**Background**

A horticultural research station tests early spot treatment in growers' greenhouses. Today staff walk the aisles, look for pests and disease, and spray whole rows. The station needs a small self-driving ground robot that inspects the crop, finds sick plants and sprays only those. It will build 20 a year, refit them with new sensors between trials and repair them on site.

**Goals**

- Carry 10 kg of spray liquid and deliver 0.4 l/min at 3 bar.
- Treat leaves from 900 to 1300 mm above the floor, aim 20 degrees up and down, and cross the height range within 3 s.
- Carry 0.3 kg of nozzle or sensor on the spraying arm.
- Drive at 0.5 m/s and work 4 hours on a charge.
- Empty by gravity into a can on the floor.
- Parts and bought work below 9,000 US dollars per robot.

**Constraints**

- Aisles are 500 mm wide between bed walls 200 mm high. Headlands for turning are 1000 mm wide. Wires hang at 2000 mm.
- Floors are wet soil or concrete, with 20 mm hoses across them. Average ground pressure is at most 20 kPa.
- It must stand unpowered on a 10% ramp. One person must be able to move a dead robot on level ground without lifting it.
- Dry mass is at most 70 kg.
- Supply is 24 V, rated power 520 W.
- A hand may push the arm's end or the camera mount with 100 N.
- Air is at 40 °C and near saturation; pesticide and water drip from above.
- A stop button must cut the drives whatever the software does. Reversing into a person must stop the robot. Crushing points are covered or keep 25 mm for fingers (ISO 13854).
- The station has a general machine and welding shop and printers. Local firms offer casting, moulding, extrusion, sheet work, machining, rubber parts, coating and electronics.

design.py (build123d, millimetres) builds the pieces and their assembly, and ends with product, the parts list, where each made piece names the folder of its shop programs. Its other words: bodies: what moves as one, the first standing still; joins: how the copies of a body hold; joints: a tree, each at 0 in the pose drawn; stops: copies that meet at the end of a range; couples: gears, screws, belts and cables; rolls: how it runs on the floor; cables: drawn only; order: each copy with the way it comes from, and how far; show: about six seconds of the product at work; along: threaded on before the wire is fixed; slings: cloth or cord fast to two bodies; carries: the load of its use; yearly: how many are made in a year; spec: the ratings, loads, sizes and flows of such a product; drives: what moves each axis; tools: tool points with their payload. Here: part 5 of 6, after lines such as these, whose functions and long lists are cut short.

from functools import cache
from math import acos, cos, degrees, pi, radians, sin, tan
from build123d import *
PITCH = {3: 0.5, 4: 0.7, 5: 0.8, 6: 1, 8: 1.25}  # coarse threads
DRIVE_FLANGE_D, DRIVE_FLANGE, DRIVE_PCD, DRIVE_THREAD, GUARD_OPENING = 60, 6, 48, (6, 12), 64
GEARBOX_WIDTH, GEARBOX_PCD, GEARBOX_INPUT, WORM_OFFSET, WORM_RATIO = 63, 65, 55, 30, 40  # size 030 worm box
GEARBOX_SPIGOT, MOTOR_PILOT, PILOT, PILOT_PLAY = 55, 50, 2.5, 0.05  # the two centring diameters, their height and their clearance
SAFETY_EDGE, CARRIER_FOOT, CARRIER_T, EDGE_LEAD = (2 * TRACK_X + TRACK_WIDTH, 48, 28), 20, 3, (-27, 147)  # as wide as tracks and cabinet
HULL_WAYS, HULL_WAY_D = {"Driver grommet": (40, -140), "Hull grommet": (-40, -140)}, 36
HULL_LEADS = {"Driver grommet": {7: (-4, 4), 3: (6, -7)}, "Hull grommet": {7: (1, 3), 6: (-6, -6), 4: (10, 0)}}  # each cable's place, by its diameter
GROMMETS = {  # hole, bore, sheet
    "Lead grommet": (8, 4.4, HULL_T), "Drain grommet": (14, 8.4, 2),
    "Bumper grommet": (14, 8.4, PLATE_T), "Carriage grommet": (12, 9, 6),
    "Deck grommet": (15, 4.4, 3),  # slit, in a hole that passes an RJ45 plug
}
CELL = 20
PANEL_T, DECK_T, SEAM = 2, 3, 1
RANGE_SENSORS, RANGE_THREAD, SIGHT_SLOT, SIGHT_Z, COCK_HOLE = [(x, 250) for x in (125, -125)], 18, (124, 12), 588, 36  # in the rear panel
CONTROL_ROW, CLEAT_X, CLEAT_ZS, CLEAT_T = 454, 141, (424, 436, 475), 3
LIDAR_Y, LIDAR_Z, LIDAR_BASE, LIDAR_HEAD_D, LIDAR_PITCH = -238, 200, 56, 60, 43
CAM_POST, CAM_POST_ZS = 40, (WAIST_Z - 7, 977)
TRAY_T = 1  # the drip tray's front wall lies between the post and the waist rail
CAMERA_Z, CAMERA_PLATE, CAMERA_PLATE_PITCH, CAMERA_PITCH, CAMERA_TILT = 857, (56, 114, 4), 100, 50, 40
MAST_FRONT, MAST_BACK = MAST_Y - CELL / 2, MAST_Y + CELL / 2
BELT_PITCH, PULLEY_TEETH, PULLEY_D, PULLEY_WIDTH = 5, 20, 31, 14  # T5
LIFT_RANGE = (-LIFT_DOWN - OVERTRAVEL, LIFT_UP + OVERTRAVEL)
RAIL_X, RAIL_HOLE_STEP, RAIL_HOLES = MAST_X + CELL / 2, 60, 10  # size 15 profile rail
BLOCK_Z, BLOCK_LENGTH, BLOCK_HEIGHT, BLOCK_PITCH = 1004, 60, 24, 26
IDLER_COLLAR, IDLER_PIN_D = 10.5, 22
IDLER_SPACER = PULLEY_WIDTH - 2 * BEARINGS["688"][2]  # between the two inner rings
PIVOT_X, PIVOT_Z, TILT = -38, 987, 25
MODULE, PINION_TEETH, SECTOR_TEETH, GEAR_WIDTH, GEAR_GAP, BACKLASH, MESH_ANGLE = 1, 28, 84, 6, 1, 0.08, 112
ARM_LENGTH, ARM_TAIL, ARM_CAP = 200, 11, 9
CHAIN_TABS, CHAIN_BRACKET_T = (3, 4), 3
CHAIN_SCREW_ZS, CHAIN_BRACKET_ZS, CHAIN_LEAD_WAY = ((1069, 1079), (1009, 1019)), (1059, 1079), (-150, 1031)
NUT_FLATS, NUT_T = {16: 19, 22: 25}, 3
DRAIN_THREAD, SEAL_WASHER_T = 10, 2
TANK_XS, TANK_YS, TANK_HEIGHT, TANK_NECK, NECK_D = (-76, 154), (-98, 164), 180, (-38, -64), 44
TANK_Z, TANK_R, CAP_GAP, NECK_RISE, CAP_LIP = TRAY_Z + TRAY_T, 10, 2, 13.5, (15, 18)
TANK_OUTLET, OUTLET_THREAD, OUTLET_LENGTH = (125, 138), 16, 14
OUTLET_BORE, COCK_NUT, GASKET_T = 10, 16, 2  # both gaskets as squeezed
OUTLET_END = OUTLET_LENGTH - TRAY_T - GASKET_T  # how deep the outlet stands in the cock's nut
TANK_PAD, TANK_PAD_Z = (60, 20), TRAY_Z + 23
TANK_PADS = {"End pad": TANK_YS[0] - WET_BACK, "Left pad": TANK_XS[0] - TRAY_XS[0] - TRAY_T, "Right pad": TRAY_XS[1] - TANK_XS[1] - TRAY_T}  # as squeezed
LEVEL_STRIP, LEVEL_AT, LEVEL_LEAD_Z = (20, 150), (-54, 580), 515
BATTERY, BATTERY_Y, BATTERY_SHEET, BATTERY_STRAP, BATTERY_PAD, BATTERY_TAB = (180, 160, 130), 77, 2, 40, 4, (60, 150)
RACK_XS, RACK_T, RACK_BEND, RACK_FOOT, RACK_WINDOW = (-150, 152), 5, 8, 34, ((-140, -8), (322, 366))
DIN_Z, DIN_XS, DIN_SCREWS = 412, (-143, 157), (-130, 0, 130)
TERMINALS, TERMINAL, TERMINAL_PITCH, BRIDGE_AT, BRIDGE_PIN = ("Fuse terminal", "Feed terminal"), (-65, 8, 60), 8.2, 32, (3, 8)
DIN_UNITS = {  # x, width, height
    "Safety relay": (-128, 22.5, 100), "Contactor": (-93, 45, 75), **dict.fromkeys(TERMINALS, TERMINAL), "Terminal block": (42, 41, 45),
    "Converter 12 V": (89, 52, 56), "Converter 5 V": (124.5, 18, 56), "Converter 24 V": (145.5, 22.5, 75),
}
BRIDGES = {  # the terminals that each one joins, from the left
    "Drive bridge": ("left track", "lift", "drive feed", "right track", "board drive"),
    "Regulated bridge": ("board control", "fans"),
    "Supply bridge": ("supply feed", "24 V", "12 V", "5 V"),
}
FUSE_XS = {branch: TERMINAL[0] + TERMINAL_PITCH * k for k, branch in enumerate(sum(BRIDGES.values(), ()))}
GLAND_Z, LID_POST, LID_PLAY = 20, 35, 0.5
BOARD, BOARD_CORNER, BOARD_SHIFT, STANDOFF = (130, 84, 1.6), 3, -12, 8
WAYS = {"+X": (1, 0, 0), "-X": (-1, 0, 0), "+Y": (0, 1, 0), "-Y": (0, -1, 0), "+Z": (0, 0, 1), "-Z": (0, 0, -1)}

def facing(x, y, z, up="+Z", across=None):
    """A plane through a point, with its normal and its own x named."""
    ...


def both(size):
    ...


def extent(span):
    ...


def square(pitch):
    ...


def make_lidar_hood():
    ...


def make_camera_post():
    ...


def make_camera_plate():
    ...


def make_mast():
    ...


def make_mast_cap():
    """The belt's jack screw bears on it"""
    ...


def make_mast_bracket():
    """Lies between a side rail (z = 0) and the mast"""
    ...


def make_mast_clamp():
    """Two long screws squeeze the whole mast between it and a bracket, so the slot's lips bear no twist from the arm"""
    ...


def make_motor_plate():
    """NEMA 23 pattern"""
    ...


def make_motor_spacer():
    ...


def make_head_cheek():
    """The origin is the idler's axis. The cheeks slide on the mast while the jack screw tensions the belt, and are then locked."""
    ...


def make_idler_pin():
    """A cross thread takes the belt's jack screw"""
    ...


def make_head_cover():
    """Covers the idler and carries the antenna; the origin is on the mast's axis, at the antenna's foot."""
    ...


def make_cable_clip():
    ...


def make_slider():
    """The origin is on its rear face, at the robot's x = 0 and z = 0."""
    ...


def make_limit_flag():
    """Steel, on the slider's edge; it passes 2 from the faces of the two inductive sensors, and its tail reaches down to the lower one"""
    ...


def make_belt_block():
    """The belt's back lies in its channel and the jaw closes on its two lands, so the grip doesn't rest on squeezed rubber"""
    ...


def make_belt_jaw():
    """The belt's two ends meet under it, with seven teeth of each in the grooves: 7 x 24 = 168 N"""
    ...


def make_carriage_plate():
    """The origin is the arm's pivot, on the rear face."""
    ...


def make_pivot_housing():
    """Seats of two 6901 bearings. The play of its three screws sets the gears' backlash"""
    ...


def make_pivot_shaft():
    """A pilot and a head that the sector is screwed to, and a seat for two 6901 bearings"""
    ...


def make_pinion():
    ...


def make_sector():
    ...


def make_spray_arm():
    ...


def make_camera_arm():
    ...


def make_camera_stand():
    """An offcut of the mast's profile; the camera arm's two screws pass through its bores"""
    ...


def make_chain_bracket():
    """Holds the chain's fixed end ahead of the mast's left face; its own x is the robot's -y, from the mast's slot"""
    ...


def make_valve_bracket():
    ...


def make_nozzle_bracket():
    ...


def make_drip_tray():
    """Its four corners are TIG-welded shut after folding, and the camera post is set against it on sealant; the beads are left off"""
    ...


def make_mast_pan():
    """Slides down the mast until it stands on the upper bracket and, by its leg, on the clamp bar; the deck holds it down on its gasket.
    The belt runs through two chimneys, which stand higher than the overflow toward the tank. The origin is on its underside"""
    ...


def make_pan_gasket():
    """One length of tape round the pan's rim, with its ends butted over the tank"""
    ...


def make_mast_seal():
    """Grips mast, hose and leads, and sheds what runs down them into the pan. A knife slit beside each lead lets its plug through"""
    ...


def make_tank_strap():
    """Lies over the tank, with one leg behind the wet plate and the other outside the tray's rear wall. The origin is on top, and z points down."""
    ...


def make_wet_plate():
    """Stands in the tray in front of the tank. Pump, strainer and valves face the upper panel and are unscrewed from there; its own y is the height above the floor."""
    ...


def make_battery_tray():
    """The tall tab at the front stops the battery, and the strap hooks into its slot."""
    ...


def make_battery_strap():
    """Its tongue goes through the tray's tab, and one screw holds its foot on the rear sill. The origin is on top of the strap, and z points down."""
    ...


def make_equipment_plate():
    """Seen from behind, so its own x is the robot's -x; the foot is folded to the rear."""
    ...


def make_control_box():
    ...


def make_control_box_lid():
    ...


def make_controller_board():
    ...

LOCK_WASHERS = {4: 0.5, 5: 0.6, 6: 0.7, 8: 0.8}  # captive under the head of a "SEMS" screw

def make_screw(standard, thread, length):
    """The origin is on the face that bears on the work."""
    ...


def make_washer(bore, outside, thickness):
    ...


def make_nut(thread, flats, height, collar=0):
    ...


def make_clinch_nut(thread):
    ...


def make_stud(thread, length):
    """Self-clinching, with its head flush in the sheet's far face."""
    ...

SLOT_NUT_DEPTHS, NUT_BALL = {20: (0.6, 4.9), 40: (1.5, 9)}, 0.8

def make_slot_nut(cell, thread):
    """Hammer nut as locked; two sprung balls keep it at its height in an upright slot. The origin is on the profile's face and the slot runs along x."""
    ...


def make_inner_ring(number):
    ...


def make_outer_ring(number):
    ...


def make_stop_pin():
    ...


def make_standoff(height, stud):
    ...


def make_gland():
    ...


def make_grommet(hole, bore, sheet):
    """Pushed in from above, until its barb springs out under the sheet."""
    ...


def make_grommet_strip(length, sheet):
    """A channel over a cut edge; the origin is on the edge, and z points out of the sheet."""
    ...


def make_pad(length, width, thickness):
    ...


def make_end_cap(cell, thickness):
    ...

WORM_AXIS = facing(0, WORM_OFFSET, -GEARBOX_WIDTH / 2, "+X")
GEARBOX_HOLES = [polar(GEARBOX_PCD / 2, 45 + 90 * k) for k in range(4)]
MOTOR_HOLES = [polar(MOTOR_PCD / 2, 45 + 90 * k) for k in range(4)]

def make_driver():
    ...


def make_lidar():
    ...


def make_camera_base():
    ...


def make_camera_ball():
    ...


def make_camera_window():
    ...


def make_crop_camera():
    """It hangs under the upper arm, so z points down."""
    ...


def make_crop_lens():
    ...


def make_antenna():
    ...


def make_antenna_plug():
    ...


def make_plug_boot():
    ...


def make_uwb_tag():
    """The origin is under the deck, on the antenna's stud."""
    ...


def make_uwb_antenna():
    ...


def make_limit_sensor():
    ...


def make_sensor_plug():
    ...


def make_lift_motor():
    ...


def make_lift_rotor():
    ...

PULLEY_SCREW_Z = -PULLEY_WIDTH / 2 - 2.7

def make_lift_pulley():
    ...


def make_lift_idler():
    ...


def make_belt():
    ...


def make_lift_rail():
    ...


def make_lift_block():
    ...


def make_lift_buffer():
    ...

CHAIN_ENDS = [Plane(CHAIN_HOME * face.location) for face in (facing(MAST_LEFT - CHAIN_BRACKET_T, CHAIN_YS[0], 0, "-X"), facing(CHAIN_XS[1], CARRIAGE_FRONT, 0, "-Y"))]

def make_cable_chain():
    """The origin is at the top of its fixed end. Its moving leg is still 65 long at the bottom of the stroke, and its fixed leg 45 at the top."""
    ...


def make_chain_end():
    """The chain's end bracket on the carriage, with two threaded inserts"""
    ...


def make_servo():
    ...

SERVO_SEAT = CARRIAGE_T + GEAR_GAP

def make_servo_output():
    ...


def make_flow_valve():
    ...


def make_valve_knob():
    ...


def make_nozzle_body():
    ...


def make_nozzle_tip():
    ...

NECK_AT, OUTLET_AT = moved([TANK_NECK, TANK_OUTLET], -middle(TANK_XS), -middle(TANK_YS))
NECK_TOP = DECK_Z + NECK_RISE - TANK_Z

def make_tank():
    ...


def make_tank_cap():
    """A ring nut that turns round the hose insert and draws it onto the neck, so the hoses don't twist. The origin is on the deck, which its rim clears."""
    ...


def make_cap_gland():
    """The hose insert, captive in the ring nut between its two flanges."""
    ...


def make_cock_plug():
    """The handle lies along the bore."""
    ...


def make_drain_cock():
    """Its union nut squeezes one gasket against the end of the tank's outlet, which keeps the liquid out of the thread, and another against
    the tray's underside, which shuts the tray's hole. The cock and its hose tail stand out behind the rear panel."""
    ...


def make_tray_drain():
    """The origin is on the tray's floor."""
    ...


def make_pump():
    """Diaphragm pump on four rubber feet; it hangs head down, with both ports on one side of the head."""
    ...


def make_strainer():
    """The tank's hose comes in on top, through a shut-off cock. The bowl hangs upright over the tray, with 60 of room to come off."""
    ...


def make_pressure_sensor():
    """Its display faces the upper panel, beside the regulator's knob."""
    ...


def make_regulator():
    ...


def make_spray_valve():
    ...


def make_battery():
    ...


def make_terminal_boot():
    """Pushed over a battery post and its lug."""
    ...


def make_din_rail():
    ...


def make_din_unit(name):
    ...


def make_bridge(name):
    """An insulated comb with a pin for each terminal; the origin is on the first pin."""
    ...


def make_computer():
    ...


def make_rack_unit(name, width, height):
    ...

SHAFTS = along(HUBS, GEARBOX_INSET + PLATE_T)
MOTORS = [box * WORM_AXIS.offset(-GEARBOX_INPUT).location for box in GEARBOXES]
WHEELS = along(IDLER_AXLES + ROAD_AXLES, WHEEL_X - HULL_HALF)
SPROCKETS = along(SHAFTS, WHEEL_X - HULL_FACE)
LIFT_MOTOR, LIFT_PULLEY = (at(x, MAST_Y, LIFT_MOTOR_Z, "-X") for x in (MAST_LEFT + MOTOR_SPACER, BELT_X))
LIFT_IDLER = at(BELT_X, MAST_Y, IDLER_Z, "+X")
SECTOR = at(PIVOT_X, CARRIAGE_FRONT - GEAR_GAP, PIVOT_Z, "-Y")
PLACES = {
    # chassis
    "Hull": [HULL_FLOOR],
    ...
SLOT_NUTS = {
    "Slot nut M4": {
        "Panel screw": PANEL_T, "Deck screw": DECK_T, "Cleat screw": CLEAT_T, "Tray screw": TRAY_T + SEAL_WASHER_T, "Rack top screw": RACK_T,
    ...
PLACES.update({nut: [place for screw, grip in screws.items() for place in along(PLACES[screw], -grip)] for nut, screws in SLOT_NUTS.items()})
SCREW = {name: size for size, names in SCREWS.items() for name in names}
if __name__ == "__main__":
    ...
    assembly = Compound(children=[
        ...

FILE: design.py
        *[place * make_screw(*SCREW["Cradle screw"]) for place in PLACES["Cradle screw"]],  # Cradle screw
        *[place * make_lidar() for place in PLACES["Lidar"]],  # Lidar
        *[place * make_screw(*SCREW["Lidar screw"]) for place in PLACES["Lidar screw"]],  # Lidar screw
        *[place * make_lidar_hood() for place in PLACES["Lidar hood"]],  # Lidar hood
        *[place * make_screw(*SCREW["Hood screw"]) for place in PLACES["Hood screw"]],  # Hood screw
        *[place * make_camera_post() for place in PLACES["Camera post"]],  # Camera post
        *[place * make_screw(*SCREW["Camera post screw"]) for place in PLACES["Camera post screw"]],  # Camera post screw
        *[place * make_washer(5.3, 18, TRAY_T) for place in PLACES["Post shim"]],  # Post shim
        *[place * make_end_cap(CAM_POST, 3) for place in PLACES["Post cap"]],  # Post cap
        *[place * make_camera_plate() for place in PLACES["Camera plate"]],  # Camera plate
        *[place * make_screw(*SCREW["Camera plate screw"]) for place in PLACES["Camera plate screw"]],  # Camera plate screw
        *[place * make_camera_base() for place in PLACES["Camera base"]],  # Camera base
        *[place * make_camera_ball() for place in PLACES["Camera ball"]],  # Camera ball
        *[place * make_camera_window() for place in PLACES["Camera window"]],  # Camera window
        *[place * make_screw(*SCREW["Camera screw"]) for place in PLACES["Camera screw"]],  # Camera screw
        *[place * make_uwb_tag() for place in PLACES["UWB tag"]],  # UWB tag
        *[place * make_uwb_antenna() for place in PLACES["UWB antenna"]],  # UWB antenna
        *[place * make_mast() for place in PLACES["Mast"]],  # Mast
        *[place * make_mast_bracket() for place in PLACES["Mast bracket"]],  # Mast bracket
        *[place * make_screw(*SCREW["Bracket mast screw"]) for place in PLACES["Bracket mast screw"]],  # Bracket mast screw
        *[place * make_screw(*SCREW["Bracket rail screw"]) for place in PLACES["Bracket rail screw"]],  # Bracket rail screw
        *[place * make_mast_clamp() for place in PLACES["Mast clamp"]],  # Mast clamp
        *[place * make_screw(*SCREW["Mast clamp screw"]) for place in PLACES["Mast clamp screw"]],  # Mast clamp screw
        *[place * make_mast_cap() for place in PLACES["Mast cap"]],  # Mast cap
        *[place * make_screw(*SCREW["Mast cap screw"]) for place in PLACES["Mast cap screw"]],  # Mast cap screw
        *[place * make_screw(*SCREW["Belt jack screw"]) for place in PLACES["Belt jack screw"]],  # Belt jack screw
        *[place * make_motor_plate() for place in PLACES["Motor plate"]],  # Motor plate
        *[place * make_screw(*SCREW["Motor plate screw"]) for place in PLACES["Motor plate screw"]],  # Motor plate screw
        *[place * make_motor_spacer() for place in PLACES["Motor spacer"]],  # Motor spacer
        *[place * make_lift_motor() for place in PLACES["Lift motor"]],  # Lift motor
        *[place * make_lift_rotor() for place in PLACES["Lift rotor"]],  # Lift rotor
        *[place * make_screw(*SCREW["Lift motor screw"]) for place in PLACES["Lift motor screw"]],  # Lift motor screw
        *[place * make_lift_pulley() for place in PLACES["Lift pulley"]],  # Lift pulley
        *[place * make_screw(*SCREW["Pulley screw"]) for place in PLACES["Pulley screw"]],  # Pulley screw
        *[place * make_belt() for place in PLACES["Belt"]],  # Belt
        *[place * make_head_cheek() for place in PLACES["Head cheek"]],  # Head cheek
        *[place * make_screw(*SCREW["Cheek screw"]) for place in PLACES["Cheek screw"]],  # Cheek screw
        *[place * make_idler_pin() for place in PLACES["Idler pin"]],  # Idler pin
        *[place * make_screw(*SCREW["Idler pin screw"]) for place in PLACES["Idler pin screw"]],  # Idler pin screw
        *[place * make_washer(8.1, IDLER_COLLAR, 0.5) for place in PLACES["Idler shim"]],  # Idler shim
        *[place * make_washer(8.1, IDLER_COLLAR, IDLER_SPACER) for place in PLACES["Idler spacer"]],  # Idler spacer
        *[place * make_lift_idler() for place in PLACES["Lift idler"]],  # Lift idler
        *[place * make_inner_ring("688") for place in PLACES["Idler bearing inner"]],  # Idler bearing inner
        *[place * make_outer_ring("688") for place in PLACES["Idler bearing outer"]],  # Idler bearing outer
        *[place * make_head_cover() for place in PLACES["Head cover"]],  # Head cover
        *[place * make_screw(*SCREW["Head cover screw"]) for place in PLACES["Head cover screw"]],  # Head cover screw
        *[place * make_screw(*SCREW["Cover side screw"]) for place in PLACES["Cover side screw"]],  # Cover side screw
        *[place * make_antenna() for place in PLACES["Antenna"]],  # Antenna
        *[place * make_antenna_plug() for place in PLACES["Antenna plug"]],  # Antenna plug
        *[place * make_plug_boot() for place in PLACES["Plug boot"]],  # Plug boot
        *[place * make_nut(16, 19, 4) for place in PLACES["Antenna nut"]],  # Antenna nut
        *[place * make_cable_clip() for place in PLACES["Cable clip"]],  # Cable clip
        *[place * make_screw(*SCREW["Clip screw"]) for place in PLACES["Clip screw"]],  # Clip screw
        *[place * make_limit_sensor() for place in PLACES["Limit sensor"]],  # Limit sensor
        *[place * make_sensor_plug() for place in PLACES["Sensor plug"]],  # Sensor plug
        *[place * make_screw(*SCREW["Sensor screw"]) for place in PLACES["Sensor screw"]],  # Sensor screw
        *[place * make_lift_rail() for place in PLACES["Lift rail"]],  # Lift rail
        *[place * make_screw(*SCREW["Rail screw"]) for place in PLACES["Rail screw"]],  # Rail screw
        *[place * make_lift_buffer() for place in PLACES["Lift buffer"]],  # Lift buffer
        *[place * make_screw(*SCREW["Buffer screw"]) for place in PLACES["Buffer screw"]],  # Buffer screw
        *[place * make_chain_bracket() for place in PLACES["Chain bracket"]],  # Chain bracket
        *[place * make_screw(*SCREW["Chain bracket screw"]) for place in PLACES["Chain bracket screw"]],  # Chain bracket screw
        *[place * make_cable_chain() for place in PLACES["Cable chain"]],  # Cable chain
        *[place * make_chain_end() for place in PLACES["Chain end"]],  # Chain end
        *[place * make_screw(*SCREW["Chain mast screw"]) for place in PLACES["Chain mast screw"]],  # Chain mast screw
        *[place * make_lift_block() for place in PLACES["Lift block"]],  # Lift block
        *[place * make_slider() for place in PLACES["Slider"]],  # Slider
        *[place * make_limit_flag() for place in PLACES["Limit flag"]],  # Limit flag
        *[place * make_screw(*SCREW["Flag screw"]) for place in PLACES["Flag screw"]],  # Flag screw
        *[place * make_belt_block() for place in PLACES["Belt block"]],  # Belt block
        *[place * make_belt_jaw() for place in PLACES["Belt jaw"]],  # Belt jaw
        *[place * make_screw(*SCREW["Belt screw"]) for place in PLACES["Belt screw"]],  # Belt screw
        *[place * make_screw(*SCREW["Jaw screw"]) for place in PLACES["Jaw screw"]],  # Jaw screw
        *[place * make_carriage_plate() for place in PLACES["Carriage plate"]],  # Carriage plate
        *[place * make_grommet(*GROMMETS["Carriage grommet"]) for place in PLACES["Carriage grommet"]],  # Carriage grommet
        *[place * make_screw(*SCREW["Block screw"]) for place in PLACES["Block screw"]],  # Block screw
        *[place * make_screw(*SCREW["Chain carriage screw"]) for place in PLACES["Chain carriage screw"]],  # Chain carriage screw
        *[place * make_camera_stand() for place in PLACES["Camera stand"]],  # Camera stand
        *[place * make_camera_arm() for place in PLACES["Camera arm"]],  # Camera arm
        *[place * make_screw(*SCREW["Camera arm screw"]) for place in PLACES["Camera arm screw"]],  # Camera arm screw
        *[place * make_crop_camera() for place in PLACES["Crop camera"]],  # Crop camera
        *[place * make_crop_lens() for place in PLACES["Crop lens"]],  # Crop lens
        *[place * make_servo() for place in PLACES["Servo"]],  # Servo
        *[place * make_screw(*SCREW["Servo screw"]) for place in PLACES["Servo screw"]],  # Servo screw
        *[place * make_servo_output() for place in PLACES["Servo output"]],  # Servo output
        *[place * make_pinion() for place in PLACES["Pinion"]],  # Pinion
        *[place * make_washer(3.2, 18, 1.5) for place in PLACES["Pinion washer"]],  # Pinion washer
        *[place * make_screw(*SCREW["Pinion screw"]) for place in PLACES["Pinion screw"]],  # Pinion screw
        *[place * make_pivot_housing() for place in PLACES["Pivot housing"]],  # Pivot housing
        *[place * make_screw(*SCREW["Pivot housing screw"]) for place in PLACES["Pivot housing screw"]],  # Pivot housing screw
        *[place * make_inner_ring("6901") for place in PLACES["Pivot bearing inner"]],  # Pivot bearing inner
        *[place * make_outer_ring("6901") for place in PLACES["Pivot bearing outer"]],  # Pivot bearing outer
        *[place * make_pivot_shaft() for place in PLACES["Pivot shaft"]],  # Pivot shaft
        *[place * make_screw(*SCREW["Pivot head screw"]) for place in PLACES["Pivot head screw"]],  # Pivot head screw
        *[place * make_washer(5.3, 15, 1.2) for place in PLACES["Pivot washer"]],  # Pivot washer
        *[place * make_screw(*SCREW["Pivot screw"]) for place in PLACES["Pivot screw"]],  # Pivot screw
        *[place * make_sector() for place in PLACES["Sector"]],  # Sector
        *[place * make_stop_pin() for place in PLACES["Stop pin"]],  # Stop pin
        *[place * make_screw(*SCREW["Sector screw"]) for place in PLACES["Sector screw"]],  # Sector screw
        *[place * make_spray_arm() for place in PLACES["Spray arm"]],  # Spray arm
        *[place * make_end_cap(CELL, ARM_CAP) for place in PLACES["Arm cap"]],  # Arm cap
        *[place * make_valve_bracket() for place in PLACES["Valve bracket"]],  # Valve bracket
        *[place * make_nozzle_bracket() for place in PLACES["Nozzle bracket"]],  # Nozzle bracket
        *[place * make_screw(*SCREW["Line bracket screw"]) for place in PLACES["Line bracket screw"]],  # Line bracket screw
        *[place * make_flow_valve() for place in PLACES["Flow valve"]],  # Flow valve
        *[place * make_valve_knob() for place in PLACES["Valve knob"]],  # Valve knob
        *[place * make_nozzle_body() for place in PLACES["Nozzle body"]],  # Nozzle body
        *[place * make_nozzle_tip() for place in PLACES["Nozzle tip"]],  # Nozzle tip
        *[place * make_screw(*SCREW["Fitting screw"]) for place in PLACES["Fitting screw"]],  # Fitting screw
        *[place * make_drip_tray() for place in PLACES["Drip tray"]],  # Drip tray
        *[place * make_washer(4.3, 12, SEAL_WASHER_T) for place in PLACES["Seal washer"]],  # Seal washer
        *[place * make_screw(*SCREW["Tray screw"]) for place in PLACES["Tray screw"]],  # Tray screw
        *[place * make_tray_drain() for place in PLACES["Tray drain"]],  # Tray drain
        *[place * make_nut(10, 16, 5) for place in PLACES["Drain nut"]],  # Drain nut
        *[place * make_pad(*TANK_PAD, TANK_PADS["End pad"]) for place in PLACES["End pad"]],  # End pad
        *[place * make_pad(*TANK_PAD, TANK_PADS["Left pad"]) for place in PLACES["Left pad"]],  # Left pad
        *[place * make_pad(*TANK_PAD, TANK_PADS["Right pad"]) for place in PLACES["Right pad"]],  # Right pad
        *[place * make_clinch_nut(4) for place in PLACES["Tray nut"]],  # Tray nut
        *[place * make_stud(4, 12) for place in PLACES["Tray stud"]],  # Tray stud
        *[place * make_tank() for place in PLACES["Tank"]],  # Tank
        *[place * make_tank_strap() for place in PLACES["Tank strap"]],  # Tank strap
        *[place * make_clinch_nut(4) for place in PLACES["Strap nut"]],  # Strap nut
        *[place * make_screw(*SCREW["Strap front screw"]) for place in PLACES["Strap front screw"]],  # Strap front screw
        *[place * make_screw(*SCREW["Tank strap screw"]) for place in PLACES["Tank strap screw"]],  # Tank strap screw
        *[place * make_tank_cap() for place in PLACES["Tank cap"]],  # Tank cap
        *[place * make_cap_gland() for place in PLACES["Cap gland"]],  # Cap gland
        *[place * make_mast_pan() for place in PLACES["Mast pan"]],  # Mast pan
        *[place * make_pan_gasket() for place in PLACES["Pan gasket"]],  # Pan gasket
        *[place * make_mast_seal() for place in PLACES["Mast seal"]],  # Mast seal
        *[place * make_washer(OUTLET_THREAD, 24, GASKET_T) for place in PLACES["Outlet washer"]],  # Outlet washer
        *[place * make_washer(OUTLET_BORE, OUTLET_THREAD, GASKET_T) for place in PLACES["Outlet gasket"]],  # Outlet gasket
        *[place * make_drain_cock() for place in PLACES["Drain cock"]],  # Drain cock
        *[place * make_cock_plug() for place in PLACES["Drain plug"]],  # Drain plug
        *[place * make_wet_plate() for place in PLACES["Wet plate"]],  # Wet plate
        *[place * make_nut(4, 7, 3.2, 1.8) for place in PLACES["Wet plate nut"]],  # Wet plate nut
        *[place * make_pad(*LEVEL_STRIP, TANK_PADS["End pad"]) for place in PLACES["Level sensor"]],  # Level sensor
        *[place * make_strainer() for place in PLACES["Strainer"]],  # Strainer
        *[place * make_cock_plug() for place in PLACES["Suction plug"]],  # Suction plug
        *[place * make_pressure_sensor() for place in PLACES["Pressure sensor"]],  # Pressure sensor
        *[place * make_regulator() for place in PLACES["Regulator"]],  # Regulator
        *[place * make_spray_valve() for place in PLACES["Spray valve"]],  # Spray valve
        *[place * make_clinch_nut(4) for place in PLACES["Wet unit nut"]],  # Wet unit nut
        *[place * make_screw(*SCREW["Wet unit screw"]) for place in PLACES["Wet unit screw"]],  # Wet unit screw
        *[place * make_pump() for place in PLACES["Pump"]],  # Pump
        *[place * make_clinch_nut(4) for place in PLACES["Pump nut"]],  # Pump nut
        *[place * make_screw(*SCREW["Pump screw"]) for place in PLACES["Pump screw"]],  # Pump screw
        *[place * make_battery_tray() for place in PLACES["Battery tray"]],  # Battery tray
        *[place * make_screw(*SCREW["Battery tray screw"]) for place in PLACES["Battery tray screw"]],  # Battery tray screw
        *[place * make_battery() for place in PLACES["Battery"]],  # Battery
        *[place * make_terminal_boot() for place in PLACES["Terminal boot"]],  # Terminal boot
        *[place * make_pad(BATTERY_STRAP, 140, BATTERY_PAD) for place in PLACES["Battery pad"]],  # Battery pad
        *[place * make_battery_strap() for place in PLACES["Battery strap"]],  # Battery strap
        *[place * make_screw(*SCREW["Battery screw"]) for place in PLACES["Battery screw"]],  # Battery screw
        *[place * make_equipment_plate() for place in PLACES["Equipment plate"]],  # Equipment plate
        *[place * make_grommet_strip(extent(RACK_WINDOW[0]) - 16, RACK_T) for place in PLACES["Window strip"]],  # Window strip
        *[place * make_screw(*SCREW["Rack top screw"]) for place in PLACES["Rack top screw"]],  # Rack top screw
        *[place * make_screw(*SCREW["Rack foot screw"]) for place in PLACES["Rack foot screw"]],  # Rack foot screw
        *[place * make_din_rail() for place in PLACES["DIN rail"]],  # DIN rail
        *[place * make_screw(*SCREW["DIN rail screw"]) for place in PLACES["DIN rail screw"]],  # DIN rail screw
        *[place * make_din_unit("Safety relay") for place in PLACES["Safety relay"]],  # Safety relay
        *[place * make_din_unit("Contactor") for place in PLACES["Contactor"]],  # Contactor
        *[place * make_din_unit("Fuse terminal") for place in PLACES["Fuse terminal"]],  # Fuse terminal
        *[place * make_din_unit("Feed terminal") for place in PLACES["Feed terminal"]],  # Feed terminal
        *[place * make_bridge("Drive bridge") for place in PLACES["Drive bridge"]],  # Drive bridge
        *[place * make_bridge("Regulated bridge") for place in PLACES["Regulated bridge"]],  # Regulated bridge
        *[place * make_bridge("Supply bridge") for place in PLACES["Supply bridge"]],  # Supply bridge
        *[place * make_din_unit("Terminal block") for place in PLACES["Terminal block"]],  # Terminal block
        *[place * make_din_unit("Converter 12 V") for place in PLACES["Converter 12 V"]],  # Converter 12 V
        *[place * make_din_unit("Converter 5 V") for place in PLACES["Converter 5 V"]],  # Converter 5 V
        *[place * make_din_unit("Converter 24 V") for place in PLACES["Converter 24 V"]],  # Converter 24 V
        *[place * make_driver() for place in PLACES["Lift driver"]],  # Lift driver
        *[place * make_computer() for place in PLACES["Computer"]],  # Computer
        *[place * make_rack_unit("Router", 80, 30) for place in PLACES["Router"]],  # Router
        *[place * make_rack_unit("Fuse holder", 24, 22) for place in PLACES["Fuse holder"]],  # Fuse holder
        *[place * make_rack_unit("Shunt", 24, 20) for place in PLACES["Shunt"]],  # Shunt
        *[place * make_rack_unit("Charge fuse block", 36, 26) for place in PLACES["Charge fuse block"]],  # Charge fuse block
        *[place * make_screw(*SCREW["Rack unit screw"]) for place in PLACES["Rack unit screw"]],  # Rack unit screw
        *[place * make_control_box() for place in PLACES["Control box"]],  # Control box
        *[place * make_gland() for place in PLACES["Gland"]],  # Gland
        *[place * make_nut(16, 24, 8) for place in PLACES["Gland nut"]],  # Gland nut
        *[place * make_standoff(STANDOFF, 4.5) for place in PLACES["Standoff"]],  # Standoff
        *[place * make_controller_board() for place in PLACES["Controller board"]],  # Controller board
        *[place * make_screw(*SCREW["Board screw"]) for place in PLACES["Board screw"]],  # Board screw
        *[place * make_standoff(LID_POST, 6) for place in PLACES["Lid post"]],  # Lid post
        *[place * make_control_box_lid() for place in PLACES["Control box lid"]],  # Control box lid
        *[place * make_screw(*SCREW["Lid screw"]) for place in PLACES["Lid screw"]],  # Lid screw
        *[place * make_slot_nut(CELL, 4) for place in PLACES["Slot nut M4"]],  # Slot nut M4
        *[place * make_slot_nut(CELL, 5) for place in PLACES["Slot nut M5"]],  # Slot nut M5
        *[place * make_slot_nut(CAM_POST, 5) for place in PLACES["Post nut"]],  # Post nut
    ])

# ---------------------------------------------------------------- product

BLACK, CHASSIS, GREY = "#17181a paint", "#33363f paint", "#b8b4a8 paint"
RED_ANODISED, BLACK_ANODISED = "#c2403a anodised aluminium", "#17181a anodised aluminium"
ALUMINIUM, STAINLESS, PLASTIC = "aluminium", "stainless steel", "black plastic"
MADE = {
    ("mild steel S235", BLACK): ["Hull", "Limit flag"],
    ("structural steel S355", BLACK): ["Track frame"],
    ("mild steel S235", CHASSIS): ["Front bumper", "Rear bumper"],
    ("aluminium 6061-T6", CHASSIS): ["Chassis plate"],
    ("steel C45", "blackened steel"): ["Drive shaft"],
    ("stainless steel 303", "blackened steel"): ["Pinion"],
    ("stainless steel 304", STAINLESS): ["Roller clamp", "Roller arm", "Belt jaw", "Valve bracket", "Nozzle bracket", "Drip tray", "Tank strap",
        "Battery strap", "Mast cap", "Chain bracket"],
    ("stainless steel 303", STAINLESS): ["Axle", "Roller spacer", "Seal sleeve", "Pivot shaft"],
    ("acetal (POM)", PLASTIC): ["Idler", "Road wheel"],
    ("aluminium 6061-T6", ALUMINIUM): ["Wheel spacer", "Guard spacer", "Tension block", "Bearing housing", "Mast bracket", "Motor plate", "Motor spacer",
        "Pivot housing", "Centring ring", "Mast clamp", "Driver foot"],
    ("aluminium 6061-T6", RED_ANODISED): ["Head cheek", "Idler pin", "Slider"],
    ("aluminium 6061-T6", BLACK_ANODISED): ["Carriage plate", "Sprocket", "Sprocket fin", "Belt block", "Drive hub"],
    ("aluminium 7075-T6", BLACK_ANODISED): ["Sector"],
    ("aluminium 5052-H32", BLACK): ["Side guard", "Hatch cover"],
    ("aluminium 6063-T6", ALUMINIUM): ["Left post", "Right post", "Cross rail", "Front rail", "Side rail", "Camera post", "Mast", "Spray arm", "Camera arm",
        "Camera stand"],
    ("aluminium 5052-H32", GREY): ["Upper panel", "Lower panel", "Control plate", "Left panel", "Right panel", "Rear panel", "Deck", "Lidar plate"],
    ("aluminium 5052-H32", "white paint"): ["Camera plate"],
    ("aluminium 5052-H32", ALUMINIUM): ["Panel cleat", "Wet plate", "Battery tray", "Equipment plate", "Control box", "Control box lid"],
    ("PA12", "#202226 plastic"): ["Display cover", "Lidar cradle", "Lidar hood", "Head cover", "Cable clip", "Mast pan"],
    ("rubber EPDM", "black rubber"): ["Mast seal"],
    ("PET", "#dcdae6 plastic"): ["Label"],
    ("FR4", "green plastic"): ["Controller board"],
}


def tapped(d, points, z0, z1, plane=Plane.XY, pitch=None, male=False):
    return [{"male": male, "d": d, "pitch": pitch or PITCH[d], "from": plane.from_local_coords((x, y, z0)), "to": plane.from_local_coords((x, y, z1))}
        for x, y in points]


def thread(d, pitch, z0, z1, male=False, place=(0, 0)):
    return tapped(d, [place], z0, z1, pitch=pitch, male=male)


def bought(name, finish, material, grams, threads=()):
    return {"bought": name, "finish": finish, "material": material, "grams": grams, **({"threads": list(threads)} if threads else {})}


def screw_piece(standard, d, length):
    if standard == "SEMS":
        return bought(f"button head screw M{d}x{length} with captive lock washer", STAINLESS, STAINLESS, round(d * d * (length + 1.5 * d) / 180, 1),
            thread(d, PITCH[d], 0, LOCK_WASHERS[d] - length, True))
    return {"bought": f"{standard} {'M' * (standard != 'TAPPING')}{d}x{length}", "finish": STAINLESS}


WORM_BOX = "worm gearbox NMRV030 40:1, hollow hub 14"
TRACK_MOTOR = "brushless motor 24 V 200 W 3000 rpm, Hall sensors and encoder"
STEPPER = "closed-loop stepper motor NEMA 23 24 V 2 Nm, IP65, encoder and power-off brake"
TILT_SERVO = "sealed geared servo 24 V 1.5 Nm, absolute encoder"
GUIDE = "corrosion-protected profile rail guide EG15 x 600 with one wipered block"
TURRET = "turret network camera 12 V 4 W, IP67"
METER = "battery monitor with display 24 V 0.5 W"
STOP = "emergency stop switch 16 mm, 2 NC, 24 V 3 A"
PUSH = "push button switch 22 mm 24 V 3 A"
START = "push button switch 16 mm, 2 NO, 24 V 3 A with guard"
SELECTOR = "lit selector switch 22 mm 24 V 3 A, three positions, the third with spring return and 3 NO"
MAIN_SWITCH = "battery isolator switch 48 V 100 A"
PROXIMITY = "inductive limit sensor 24 V PNP, range 4 mm, with plug"
BULLET = "bullet camera USB 5 V 1 W on a ball foot"
NEEDLE = "in-line flow valve, push-in 4 mm"
SPRAY = "anti-drip flat fan nozzle 0.4 l/min, push-in 4 mm"
CAP = "union tank cap: ring nut on a vented insert with a twin hose gland"
DRAIN = "angle drain cock, quarter turn, bore 7, union nut M16x1.5"
SUCTION = "suction strainer 80 mesh with a quarter-turn shut-off cock, push-in 6 mm"
BUMP_STRIP = f"safety edge {SAFETY_EDGE[0]} long with two NC channels 24 V 0.1 A, on its carrier"
COAX_PLUG = "screw-in coaxial plug with boot"
CHAIN_UNIT = "cable chain 16 x 15, bend radius 28, with end brackets"
FOOT_HOLE = thread(3, 0.5, 0, 4.6)
FOR_STAINLESS_SHEET = {"finish": STAINLESS, "material": "hardened stainless steel A286"}  # clinch parts that are harder than 304
BOUGHT = {
    **{f"{use} bearing {ring}": {"bought": f"BEARING {number}"}
        for use, number in (("Wheel", 6201), ("Shaft", 6004), ("Roller", 608), ("Idler", 688), ("Pivot", 6901)) for ring in ("inner", "outer")},
    **{name: screw_piece(*size) for name, size in SCREW.items()},
    "Guard bolt": {**screw_piece(*SCREW["Guard bolt"]), "finish": "blackened steel"},
    "Axle washer": {"bought": "ISO7089 M8"},
    "Jack washer": {"bought": "ISO7089 M8"},
    "Bumper washer": {"bought": "ISO7089 M6"},
    "Roller nut": {"bought": "ISO7040 M8"},
    "Service nut": {"bought": "ISO4035 M12x1"},
    "Gland": {"bought": "GLAND M16"},
    "Gland nut": {"bought": "ISO4035 M16x1.5"},
    "Tray nut": {"bought": "CLINCH M4", **FOR_STAINLESS_SHEET},
    "Lidar nut": {"bought": "CLINCH M3"},
    "Cleat nut": {"bought": "CLINCH M4"},
    "Hull nut M4": {"bought": "CLINCH M4"},
    "Hull nut M6": {"bought": "CLINCH M6"},
    "Drain nut": {"bought": "ISO4035 M10x1"},
    "Pump nut": {"bought": "CLINCH M4"},
    "Wet unit nut": {"bought": "CLINCH M4"},
    "Strap nut": {"bought": "CLINCH M4", **FOR_STAINLESS_SHEET},
    "Hatch nut": {"bought": "CLINCH M4"},
    "Tray stud": {"bought": "STUD M4x12", **FOR_STAINLESS_SHEET},
    "Wet plate nut": {"bought": "ISO10511 M4"},
    "Fan nut": {"bought": "ISO4032 M4"},
    "Floor nut": {"bought": "CLINCH M5"},
    "Bumper nut": {"bought": "CLINCH M6"},
    "Stop pin": {"bought": "ISO2338 6x12"},
    "Wheel washer": bought("large washer ISO 7093, size 6", STAINLESS, STAINLESS, 2.8),
    "Clamp washer": bought("large washer ISO 7093, size 6", STAINLESS, STAINLESS, 2.8),
    "Pivot washer": bought("large washer ISO 7093, size 5", STAINLESS, STAINLESS, 1.4),
    "End washer": bought("extra large washer ISO 7094, size 8", "zinc steel", "steel", 13),
    "Thrust washer": bought("shim washer 20 x 40 x 1.5", STAINLESS, STAINLESS, 11),
    "Sprocket bush": bought("dry-running plastic plain bush 32 x 36 x 30", "#55585c plastic", "acetal", 9),
    "Seal washer": bought("sealing washer with bonded EPDM 4.3 x 12", STAINLESS, STAINLESS, 1),
    "Pinion washer": bought("end washer 3.2 x 18 x 1.5", STAINLESS, STAINLESS, 2.9),
    "Idler shim": bought("shim washer 8 x 10.5 x 0.5", STAINLESS, STAINLESS, 0.1),
    "Idler spacer": bought("spacer ring 8 x 10.5 x 4", STAINLESS, STAINLESS, 1.1),
    "Post shim": bought("shim washer 5.3 x 18 x 1", STAINLESS, STAINLESS, 1.8),
    "Outlet washer": bought("flat gasket 16 x 24 x 2.5", "black rubber", "rubber EPDM", 1),  # squeezed 20%
    "Outlet gasket": bought("flat gasket 10 x 16 x 2.5", "black rubber", "rubber FKM", 0.6),  # squeezed 20%; it stands in the pesticide
    "Slot nut M4": bought("hammer nut with spring balls, slot 6, M4", "zinc steel", "steel", 1.2, thread(4, 0.7, *[-z for z in SLOT_NUT_DEPTHS[20]])),
    "Slot nut M5": bought("hammer nut with spring balls, slot 6, M5", "zinc steel", "steel", 1.1, thread(5, 0.8, *[-z for z in SLOT_NUT_DEPTHS[20]])),
    "Post nut": bought("hammer nut with spring balls, slot 8, M5", "zinc steel", "steel", 5, thread(5, 0.8, *[-z for z in SLOT_NUT_DEPTHS[40]])),
    "Small button nut": bought("panel nut M16x1", STAINLESS, "brass", 3, thread(16, 1, 0, NUT_T)),
    "Large button nut": bought("panel nut M22x1", STAINLESS, "brass", 4, thread(22, 1, 0, NUT_T)),
    "Antenna nut": bought("bulkhead nut 5/8-24", STAINLESS, "brass", 4, thread(16, 1.06, 0, 4)),
    "Range sensor nut": bought("panel nut M18x1", PLASTIC, "PA6", 2, thread(RANGE_THREAD, 1, 0, 4)),
    "Standoff": bought("hexagon standoff M3 x 8, male and female", "brass", "brass", 1.5, thread(3, 0.5, 0, -4.5, True) + thread(3, 0.5, STANDOFF, 2)),
    "Lid post": bought("hexagon standoff M3 x 35, male and female", "brass", "brass", 7, thread(3, 0.5, 0, -6, True) + thread(3, 0.5, LID_POST, LID_POST - 6)),
    "Hub key": bought("parallel key DIN 6885 A 5 x 5 x 32", "steel", "steel", 6),
    "Sprocket key": bought("parallel key DIN 6885 A 6 x 6 x 25", "steel", "steel", 7),
    "Lip seal": bought("shaft seal 25 x 35 x 7", "black rubber", "rubber NBR", 6),
    **{name: bought(f"push-in rubber grommet for a hole of {hole}", "black rubber", "rubber EPDM", round(hole / 7)) for name, (hole, _, _) in GROMMETS.items()},
    **{name: bought(f"push-in membrane grommet for a hole of {HULL_WAY_D}, pierced for {len(leads)} cables", "black rubber", "rubber EPDM", 6)
        for name, leads in HULL_LEADS.items()},
    "Guard plug": bought(f"push-in rubber blanking plug for a hole of {GUARD_OPENING}", "black rubber", "rubber EPDM", 12),
    "Notch strip": bought("self-adhesive grommet strip for 3 mm sheet", "black rubber", "rubber EPDM", 1),
    "Window strip": bought("self-adhesive grommet strip for 5 mm sheet", "black rubber", "rubber EPDM", 2),
    **{name: bought(f"self-adhesive EPDM foam pad 60 x 20 x {free}", "black rubber", "foam", 4) for name, free in zip(TANK_PADS, (10, 20, 30))},  # squeezed 27 to 35%
    "Battery pad": bought("self-adhesive EPDM foam pad 140 x 40 x 6", "black rubber", "foam", 4),  # squeezed 33%
    "Pan gasket": bought("self-adhesive closed-cell EPDM foam tape 5 x 3", "black rubber", "foam", 1),  # squeezed 33%

    "Tray drain": bought("bulkhead hose barb M10x1 with a bonded seal", STAINLESS, STAINLESS, 6, thread(DRAIN_THREAD, 1, 0, -8, True)),
    "Track": bought("corded rubber track belt 78 x 40 x 29", "#232323 rubber", "rubber NR", 1050),
    "Roller": bought("polyurethane wheel 55 x 20 on a hub for 608 bearings", "#2f86d6 plastic", "polyurethane", 38),
    "Gearbox": bought(WORM_BOX, "#5a7fa8 paint", "aluminium", 750,
        tapped(6, GEARBOX_HOLES, -PILOT, -PILOT - 12) + tapped(4, MOTOR_HOLES, -GEARBOX_INPUT, 8 - GEARBOX_INPUT, WORM_AXIS)),
    "Worm wheel": bought(WORM_BOX, "bronze", "bronze", 310),
    "Worm": bought(WORM_BOX, "steel", "steel", 140),
    "Track motor": bought(TRACK_MOTOR, BLACK, "steel", 950),
    "Track rotor": bought(TRACK_MOTOR, "steel", "steel", 380),
    "Track driver": bought("brushless motor driver 24 V 15 A, 30 A peak, RS-485, hardware enable input, plug-in terminals", BLACK, "aluminium", 260),
    "Dock contact": bought("sprung charging contact block, two poles, 30 V 10 A, with blocking diode", PLASTIC, "PA6", 70),
    "Edge carrier": bought(BUMP_STRIP, ALUMINIUM, ALUMINIUM, 128),
    "Safety edge": bought(BUMP_STRIP, "black rubber", "rubber EPDM", 150),
    "Range sensor": bought("ultrasonic range sensor M18, 12 V 0.5 W, 0.05 to 1.5 m, RS-485, with plugs", PLASTIC, "PBT", 25, thread(RANGE_THREAD, 1, 0, -40, True)),
    "Stop button": bought(STOP, PLASTIC, "PA6", 14, thread(16, 1, 0, -12, True)),
    "Stop mushroom": bought(STOP, "#c8281e plastic", "PC", 6),
    "Pump button": bought(PUSH, PLASTIC, "PA6", 22, thread(22, 1, 0, -12, True)),
    "Pump button cap": bought(PUSH, "#b8241e plastic", "PC", 2),
    "Start button": bought(START, STAINLESS, STAINLESS, 16, thread(16, 1, 0, -12, True)),
    "Start button cap": bought(START, "#9a80c0 plastic", "PC", 1),
    "Button guard": bought(START, "clear", "PC", 3),
    "Mode selector": bought(SELECTOR, STAINLESS, STAINLESS, 30, thread(22, 1, 0, -12, True)),
    "Selector knob": bought(SELECTOR, "#0c9a4a plastic", "PC", 3),
    "Panel socket": bought("D-size USB panel socket with rubber cap", PLASTIC, "PA6", 14),
    "Service socket": bought("M12 panel socket with cap, hand charger 30 V 10 A, with two pilot pins", "#2a2a2a plastic", "PA6", 12, thread(12, 1, 0, -14, True)),
    "Display bezel": bought(METER, "#6c6e70 plastic", "ABS", 60),
    "Display face": bought(METER, PLASTIC, "PC", 10),
    "Display screen": bought(METER, "#34372c plastic", "glass", 4),
    "Fan": bought("fan 80 x 25, 24 V 2 W", PLASTIC, "PBT", 80),
    "Fan grille": bought("louvred filter grille for an 80 fan", PLASTIC, "ABS", 28),
    "Lidar": bought("sealed laser scanner 5 V 2 W, USB", "#0e0e10 plastic", "PC", 140, tapped(3, square(LIDAR_PITCH), 0, 6)),
    "Post cap": bought("end cap for 40 profile", PLASTIC, "PA6", 5),
    "Arm cap": bought("end cap for 20 profile", PLASTIC, "PA6", 3),
    "Camera base": bought(TURRET, "white plastic", "ABS", 130, tapped(4, [(0, y) for y in both(CAMERA_PITCH)], 0, 8)),
    "Camera ball": bought(TURRET, "white plastic", "ABS", 170),
    "Camera window": bought(TURRET, "#0c0c0c plastic", "PC", 5),
    "UWB tag": bought("UWB positioning tag 5 V 1 W", PLASTIC, "ABS", 30, thread(6.35, 0.7, 0, DECK_T + 6, True)),
    "UWB antenna": bought("UWB rod antenna, SMA", PLASTIC, "TPE", 18, thread(6.35, 0.7, 0, 8)),
    "Antenna": bought("5G antenna with a bulkhead stud", "#2c3040 plastic", "ABS", 125, thread(16, 1.06, 0, -12, True) + thread(10, 0.9, -12, -4)),
    "Antenna plug": bought(COAX_PLUG, STAINLESS, "brass", 20, thread(10, 0.9, -4, -12, True)),
    "Plug boot": bought(COAX_PLUG, "black rubber", "rubber EPDM", 1),
    "Limit sensor": bought(PROXIMITY, PLASTIC, "PBT", 8),
    "Sensor plug": bought(PROXIMITY, "#c8281e plastic", "PA6", 4),
    "Lift motor": bought(STEPPER, BLACK, "steel", 1200),
    "Lift rotor": bought(STEPPER, "steel", "steel", 400),
    "Lift pulley": bought("timing pulley T5, 20 teeth, bore 8", ALUMINIUM, ALUMINIUM, 32, tapped(3, [(0, 0)], 4, 12, facing(0, 0, PULLEY_SCREW_Z, "+X"))),
    "Lift idler": bought("timing idler pulley T5, 20 teeth, for 688 bearings", ALUMINIUM, ALUMINIUM, 22),
    "Belt": bought("open-ended steel-corded timing belt 10 T5, 2500 long", "black rubber", "rubber", 55),
    "Lift rail": bought(GUIDE, "steel", "steel", 740),
    "Lift block": bought(GUIDE, "#c2403a paint", "steel", 150, tapped(4, square(BLOCK_PITCH), BLOCK_HEIGHT, BLOCK_HEIGHT - 7.5)),
    "Lift buffer": bought("rubber end buffer 14 x 16 x 20 with a steel sleeve", "black rubber", "rubber NR", 5),
    "Cable chain": bought(CHAIN_UNIT, "#22262c plastic", "PA6", 47),
    "Chain end": bought(CHAIN_UNIT, "#22262c plastic", "PA6", 3, tapped(4, [(0, z) for z in CHAIN_SCREW_ZS[1]], 0, CHAIN_TABS[1], CHAIN_ENDS[1])),
    "Servo": bought(TILT_SERVO, BLACK, "aluminium", 65),
    "Servo output": bought(TILT_SERVO, "steel", "steel", 10, thread(3, 0.5, SERVO_SEAT + GEAR_WIDTH - 0.2, SERVO_SEAT + GEAR_WIDTH - 8.2)),
    "Crop camera": bought(BULLET, "#d8d8d8 plastic", "aluminium", 14, thread(4, 0.7, 0, -5, True)),
    "Crop lens": bought(BULLET, PLASTIC, "PC", 2),
    "Flow valve": bought(NEEDLE, PLASTIC, "PBT", 8, FOOT_HOLE),
    "Valve knob": bought(NEEDLE, "copper", "brass", 2),
    "Nozzle body": bought(SPRAY, PLASTIC, "PP", 10, FOOT_HOLE),
    "Nozzle tip": bought(SPRAY, STAINLESS, STAINLESS, 3),
    "Tank": bought("translucent blow-moulded tank 10 l with a bottom outlet", "#eeeee6 plastic", "HDPE", 560,
        thread(NECK_D, 3, NECK_TOP, NECK_TOP - 12, True, NECK_AT) + thread(OUTLET_THREAD, 1.5, -1, -OUTLET_LENGTH, True, OUTLET_AT)),
    "Tank cap": bought(CAP, "#e0dcf0 plastic", "PP", 30, thread(NECK_D, 3, CAP_GAP, CAP_LIP[0])),
    "Cap gland": bought(CAP, PLASTIC, "PA6", 20),
    "Pump": bought("diaphragm pump 24 V 30 W, 1.7 l/min, 6 bar", "#3a3a3a plastic", "PP", 600),
    "Drain cock": bought(DRAIN, PLASTIC, "PP", 22, thread(OUTLET_THREAD, 1.5, 0, -OUTLET_END - GASKET_T)),
    "Drain plug": bought(DRAIN, "#c8281e plastic", "acetal", 3),
    "Strainer": bought(SUCTION, "#d8d8d0 plastic", "PP", 55),
    "Suction plug": bought(SUCTION, "#c8281e plastic", "acetal", 3),
    "Pressure sensor": bought("in-line pressure sensor with display, 0 to 10 bar, 24 V 1 W, 1 to 5 V out, push-in 6 mm", "#55585c plastic", "PP", 65),
    "Level sensor": bought("self-adhesive capacitive level strip 150 long, 24 V 0.3 W, 1 to 5 V out", PLASTIC, "ABS", 20),
    "Regulator": bought("relief pressure regulator 1 to 6 bar, push-in 6 mm", "#2a5a9a plastic", "PP", 70),
    "Spray valve": bought("solenoid valve 24 V 5 W, normally closed, push-in 6 and 4 mm", PLASTIC, "PP", 110),
    "Terminal boot": bought("push-on battery terminal boot", "black rubber", "rubber EPDM", 4),
    "Battery": bought("LiFePO4 battery 25.6 V 30 Ah with protection board and thermistor", "#27508c plastic", "ABS", 6800),
    "DIN rail": bought(f"top-hat rail 35 x 7.5 x {extent(DIN_XS)}", "zinc steel", "steel", 103),
    "Isolator": bought(MAIN_SWITCH, PLASTIC, "PA6", 105, thread(22, 1, 0, 10, True)),
    "Isolator knob": bought(MAIN_SWITCH, "#c8281e plastic", "PA6", 5),
    "Isolator nut": bought("panel nut M22x1", STAINLESS, "brass", 4, thread(22, 1, 0, NUT_T)),
    "Safety relay": bought("two-channel safety relay 24 V 2 W with monitored reset, 3 NO 6 A", "#e0b818 plastic", "PA6", 150),
    "Contactor": bought("DC contactor 24 V coil 3 W, 50 A, with mirror contact", "#55585c plastic", "PA6", 340),
    "Fuse terminal": bought("rail terminal with a blade fuse, 48 V 25 A, 8.2 pitch", "#2a2a2a plastic", "PA6", 19),
    "Feed terminal": bought("feed-in rail terminal 10 mm2, 57 A, 8.2 pitch", "#b8241e plastic", "PA6", 15),
    **{name: bought(f"plug-in bridge, {len(branches)} poles, 41 A, 8.2 pitch", "#c8281e plastic", "copper", 2 * len(branches)) for name, branches in BRIDGES.items()},
    "Terminal block": bought("distribution block, one pole, 1 x 6 and 18 x 2.5 mm2, 41 A", "#2a5aa8 plastic", "PA6", 60),
    "Converter 12 V": bought("DC converter 24 V to 12 V 60 W", "#3c3f44 plastic", "PC", 215),
    "Converter 5 V": bought("DC converter 24 V to 5 V 15 W", "#3c3f44 plastic", "PC", 70),
    "Converter 24 V": bought("DC converter 24 V to 24 V 24 W, regulated, input range 18 to 36", "#3c3f44 plastic", "PC", 130),
    "Lift driver": bought("closed-loop stepper driver 24 V 5 A, RS-485, hardware enable input", BLACK, "aluminium", 270),
    "Computer": bought("AI computer in a finned case 12 V 20 W", "#44474c paint", "aluminium", 750),
    "Router": bought("5G router 12 V 7 W", "#2c3a50 paint", "aluminium", 240),
    "Fuse holder": bought("bolt-down fuse holder with fuse 58 V 40 A", PLASTIC, "PA6", 40),
    "Shunt": bought("current shunt 50 A 75 mV", "brass", "brass", 80),
    "Charge fuse block": bought("covered block for three blade fuses with a minus bar, 32 V 60 A", PLASTIC, "PA6", 70),
}


def copies(name, *numbers):
    return [f"{name}-{n}" for n in numbers or range(1, len(PLACES[name]) + 1)]


def nuts_under(screw):
    """The name of the slot nuts under a kind of screw, and their numbers."""
    nut = next(name for name, screws in SLOT_NUTS.items() if screw in screws)
    kinds = list(SLOT_NUTS[nut])
    first = sum(len(PLACES[kind]) for kind in kinds[:kinds.index(screw)])
    return nut, range(first + 1, first + len(PLACES[screw]) + 1)


def every(*names, number=None):
    """All copies of these pieces, or one copy of each."""
    return [copy for name in names for copy in (copies(name, number) if number else copies(name))]


def with_nuts(*screws):
    return [copy for screw in screws for copy in copies(screw) + copies(nuts_under(screw)[0], *nuts_under(screw)[1])]


def terminal_of(branch):
    alike = [other for other in FUSE_XS if ("feed" in other) == ("feed" in branch)]
    return f"{TERMINALS['feed' in branch]}-{alike.index(branch) + 1}"


def axis_of(place, own=(0, 0, 1)):
    return [round(v, 6) + 0.0 for v in (place * Pos(*own)).position - place.position]


def pair(use, index, ring):
    return copies(f"{use} bearing {ring}", 2 * index + 1, 2 * index + 2)


def hinge(name, moves, place, carrier="base", **more):
    return {"name": name, "type": "hinge", "on": carrier, "moves": moves, "at": place.position, "axis": axis_of(place), **more}


HANDS = ("right", "left")
WHEEL_NAMES = [f"{hand} idler" for hand in HANDS] + [f"{hand} road wheel {k}" for hand in HANDS for k in (1, 2, 3)]
WHEEL_COPIES = copies("Idler") + copies("Road wheel")
WHEEL_SIDES = [0, 1, 0, 0, 0, 1, 1, 1]
ROLLER_NAMES = [f"{end} {hand} roller" for end in ("front", "rear") for hand in HANDS]
COCKS = {"drain cock": ("Drain plug", "Drain cock"), "suction cock": ("Suction plug", "Strainer")}  # at 0 the drain is shut and the suction is open

BODIES = {
    "base": [],
    **{f"{hand} sprocket": every("Worm wheel", "Drive shaft", "Hub key", "Sprocket key", "Shaft bearing inner", "Seal sleeve", "Sprocket", "Sprocket fin",
        "Thrust washer", "Sprocket bush", "Drive hub", "End washer", "Sprocket screw", number=k + 1)
        + copies("Fin screw")[3 * k:3 * k + 3] + copies("Drive screw")[3 * k:3 * k + 3] for k, hand in enumerate(HANDS)},
    **{f"{hand} rotor": every("Track rotor", "Worm", number=k + 1) for k, hand in enumerate(HANDS)},
    **{name: [WHEEL_COPIES[k], *pair("Wheel", k, "outer")] for k, name in enumerate(WHEEL_NAMES)},
    **{name: [f"Roller-{k + 1}", *pair("Roller", k, "outer")] for k, name in enumerate(ROLLER_NAMES)},
    "lift pulley": every("Lift rotor", "Lift pulley", "Pulley screw"),
    "lift idler": every("Lift idler", "Idler bearing outer"),
    "carriage": every("Lift block", "Slider", "Belt block", "Belt jaw", "Belt screw", "Jaw screw", "Limit flag", "Flag screw", "Carriage plate", "Block screw",
        "Carriage grommet", "Chain end", "Chain carriage screw", "Camera stand", "Camera arm", "Crop lens", "Servo", "Servo screw", "Pivot housing",
        "Pivot housing screw", "Pivot bearing outer")
    + with_nuts("Camera arm screw", "Crop camera"),
    "pinion": every("Servo output", "Pinion", "Pinion washer", "Pinion screw"),
    "arm": every("Pivot shaft", "Pivot head screw", "Pivot washer", "Pivot screw", "Pivot bearing inner", "Sector", "Stop pin", "Spray arm", "Arm cap",
        "Valve bracket", "Nozzle bracket", "Nozzle body", "Nozzle tip", "Fitting screw")
    + every("Flow valve", "Valve knob", number=1) + with_nuts("Sector screw", "Line bracket screw"),
    **{name: copies(plug) for name, (plug, _) in COCKS.items()},
}

JOINTS = [
    *[{**hinge(f"{hand} track", f"{hand} sprocket", SPROCKETS[k]), "axis": [1, 0, 0]} for k, hand in enumerate(HANDS)],
    *[hinge(f"{hand} rotor", f"{hand} rotor", MOTORS[k]) for k, hand in enumerate(HANDS)],
    *[{**hinge(name, name, WHEELS[k]), "axis": [1, 0, 0]} for k, name in enumerate(WHEEL_NAMES)],
    *[hinge(name, name, PLACES["Roller"][k]) for k, name in enumerate(ROLLER_NAMES)],
    {"name": "lift", "type": "slide", "on": "base", "moves": "carriage", "at": [RAIL_X, MAST_BACK + 8, BLOCK_Z], "axis": [0, 0, 1],
        "range": list(LIFT_RANGE)},
    {**hinge("lift pulley", "lift pulley", LIFT_PULLEY), "axis": [1, 0, 0]},
    hinge("lift idler", "lift idler", LIFT_IDLER),
    hinge("tilt", "arm", SECTOR, "carriage", range=[-TILT, TILT]),
    hinge("pinion", "pinion", PLACES["Pinion"][0], "carriage"),
    *[hinge(name, name, PLACES[pieces[0]][0], range=[0, 90], holds_by=every(*pieces)) for name, pieces in COCKS.items()],
]

COUPLES = [
    *[{"follows": f"{hand} rotor", "drive": f"{hand} track", "ratio": WORM_RATIO * (1 - 2 * k), "between": every("Worm", "Worm wheel", number=k + 1),
        "unit": True} for k, hand in enumerate(HANDS)],
    *[{"follows": name, "drive": f"{HANDS[side]} track", "between": [copy, f"Sprocket-{side + 1}"], "belt": f"Track-{side + 1}"}
        for name, copy, side in zip(WHEEL_NAMES, WHEEL_COPIES, WHEEL_SIDES)],
    {"follows": "lift pulley", "drive": "lift", "ratio": 360 / (PULLEY_TEETH * BELT_PITCH), "between": ["Lift pulley-1", "Belt jaw-1"]},  # the pulley drives the belt, and the jaw holds the belt's ends
    {"follows": "lift idler", "drive": "lift pulley", "between": ["Lift idler-1", "Lift pulley-1"], "belt": "Belt-1"},
    {"follows": "pinion", "drive": "tilt", "ratio": -SECTOR_TEETH / PINION_TEETH, "between": ["Pinion-1", "Sector-1"]},
]

JOINS = [
    *[["Hull-1", frame, "weld"] for frame in copies("Track frame")],  # MIG fillets, from outside
    *[[ring, wheel, "press"] for k, wheel in enumerate(WHEEL_COPIES) for ring in pair("Wheel", k, "outer")],
    *[[ring, roller, "press"] for k, roller in enumerate(copies("Roller")) for ring in pair("Roller", k, "outer")],
    *[[*every(piece, "Bearing housing", number=k), "press"] for k in (1, 2) for piece in ("Shaft bearing outer", "Lip seal")],
    *[[*every("Sprocket bush", "Sprocket", number=k), "press"] for k in (1, 2)],
    *[[ring, "Lift idler-1", "press"] for ring in copies("Idler bearing outer")],
    *[[ring, "Pivot housing-1", "press"] for ring in copies("Pivot bearing outer")],
    *[[nut, "Drip tray-1", "press"] for nut in every("Tray nut", "Tray stud")],
    *[[nut, "Wet plate-1", "press"] for nut in every("Wet unit nut", "Pump nut")],
    *[[nut, strap, "press"] for nut, strap in zip(copies("Strap nut"), copies("Tank strap"))],
    *[[nut, "Hatch cover-1", "press"] for nut in copies("Hatch nut")],
    *[[boot, "Battery-1", "press"] for boot in copies("Terminal boot")],
    *[[nut, "Hull-1", "press"] for nut in every("Hull nut M4", "Hull nut M6")],
    *[[nut, "Lidar plate-1", "press"] for nut in copies("Lidar nut")],
    *[[nut, f"Panel cleat-{2 - k // len(CLEAT_ZS)}", "press"] for k, nut in enumerate(copies("Cleat nut"))],
    *[[nut, "Chassis plate-1", "press"] for nut in every("Bumper nut", "Floor nut")],
    *[[cap, "Spray arm-1", "press"] for cap in copies("Arm cap")],
    *[[unit, "DIN rail-1", "snap"] for unit in every(*DIN_UNITS)],
    *[[f"{bridge}-1", terminal, "press"] for bridge, branches in BRIDGES.items() for terminal in map(terminal_of, branches)],
    ["Post cap-1", "Camera post-1", "press"],
    ["Stop pin-1", "Sector-1", "press"],  # with retaining compound
    *[[pad, "Drip tray-1", "glue"] for pad in every(*TANK_PADS)[1:]],
    *[[piece, "Wet plate-1", "glue"] for piece in ("End pad-1", "Level sensor-1")],
    *[[strip, "Equipment plate-1", "glue"] for strip in copies("Window strip")],
    ["Battery pad-1", "Battery strap-1", "glue"],
    ["Notch strip-1", "Deck-1", "glue"],
    ["Pan gasket-1", "Mast pan-1", "glue"],
    ["Mast seal-1", "Mast pan-1", "glue"],  # primed, and bedded on MS polymer sealant over the plinth and round both chimneys
    ["Label-1", "Upper panel-1", "glue"],
]

# ---------------------------------------------------------------- order of assembly

BACKWARD = (0, 0, -1)


def put(name, *numbers, way=None, own=(0, 0, 1), travel=30, unit=(), **more):
    """Steps that bring copies in from `way`, or each along its own z; `unit` names the other parts of a bought unit."""
    steps = {}
    for n in numbers or range(1, len(PLACES[name]) + 1):
        direction = WAYS[way] if way else tuple(axis_of(PLACES[name][n - 1], own))
        steps.setdefault(direction, []).extend(every(name, *unit, number=n))
    return [{"put": names, "from": direction, "travel": travel, **more} for direction, names in steps.items()]


def drive_in(name, *numbers, reach=2):
    return put(name, *numbers, travel=SCREW[name][2] + reach)


def lock_nuts(*screws):
    """Each hammer nut drops into its slot and is turned a quarter."""
    steps = []
    for screw in screws:
        nut, numbers = nuts_under(screw)
        for n in numbers:
            place = PLACES[nut][n - 1]
            steps += put(nut, n, travel=12, turn={"at": place.position, "axis": axis_of(place), "angle": 90})
    return steps


def group(name, steps, way=None, travel=60, path=None):
    how = {"path": path} if path else {"from": WAYS[way] if isinstance(way, str) else way, "travel": travel}
    return [{"group": name, "steps": steps}, {"put": [f"@{name}"], **how}]


def first(*names, number=1):
    return [{"put": every(*names, number=number)}]


def bearing(use, number, own=(0, 0, 1)):
    return put(f"{use} bearing outer", number, own=own, travel=15, unit=[f"{use} bearing inner"])


def wheel_steps(k):
    steps = [{"put": [WHEEL_COPIES[k]]}, *bearing("Wheel", 2 * k + 1, BACKWARD), *put("Wheel spacer", k + 1, travel=45), *bearing("Wheel", 2 * k + 2)]
    return group(WHEEL_NAMES[k], steps, axis_of(WHEELS[k]))


def drive_steps(k):
    n, hand, outward = k + 1, HANDS[k], axis_of(SHAFTS[k])
    motor = put("Track motor", n, own=BACKWARD, unit=["Track rotor"])
    return [
        *put("Centring ring", n, own=BACKWARD, travel=12),
        *group(f"{hand} gearmotor", first("Gearbox", "Worm wheel", "Worm", number=n)
            + motor + drive_in("Motor screw", *range(4 * k + 1, 4 * k + 5)), path=[[-4 * outward[0], 0, 0], [0, 0, 140]]),
        *group(f"{hand} shaft", first("Drive shaft", number=n) + put("Hub key", n, travel=10), outward, 130),
        *group(f"{hand} housing", first("Bearing housing", number=n) + bearing("Shaft", n, BACKWARD) + put("Lip seal", n, travel=10), outward, 90),
    ]


def sprocket_steps(k):
    steps = first("Sprocket", number=k + 1) + put("Sprocket bush", k + 1, travel=40) + put("Drive hub", k + 1, travel=45)
    return group(f"{HANDS[k]} sprocket", steps + drive_in("Drive screw", *range(3 * k + 1, 3 * k + 4)), axis_of(SPROCKETS[k]))


def roller_steps(k):
    steps = first("Roller", number=k + 1) + bearing("Roller", 2 * k + 1, BACKWARD) + put("Roller spacer", 3 * k + 2) + bearing("Roller", 2 * k + 2)
    return group(ROLLER_NAMES[k], steps, "-Z", 40)


def strap_steps(n):
    return group(f"tank strap {n}", first("Tank strap", number=n) + put("Strap nut", n, travel=5), "+Z", 200)
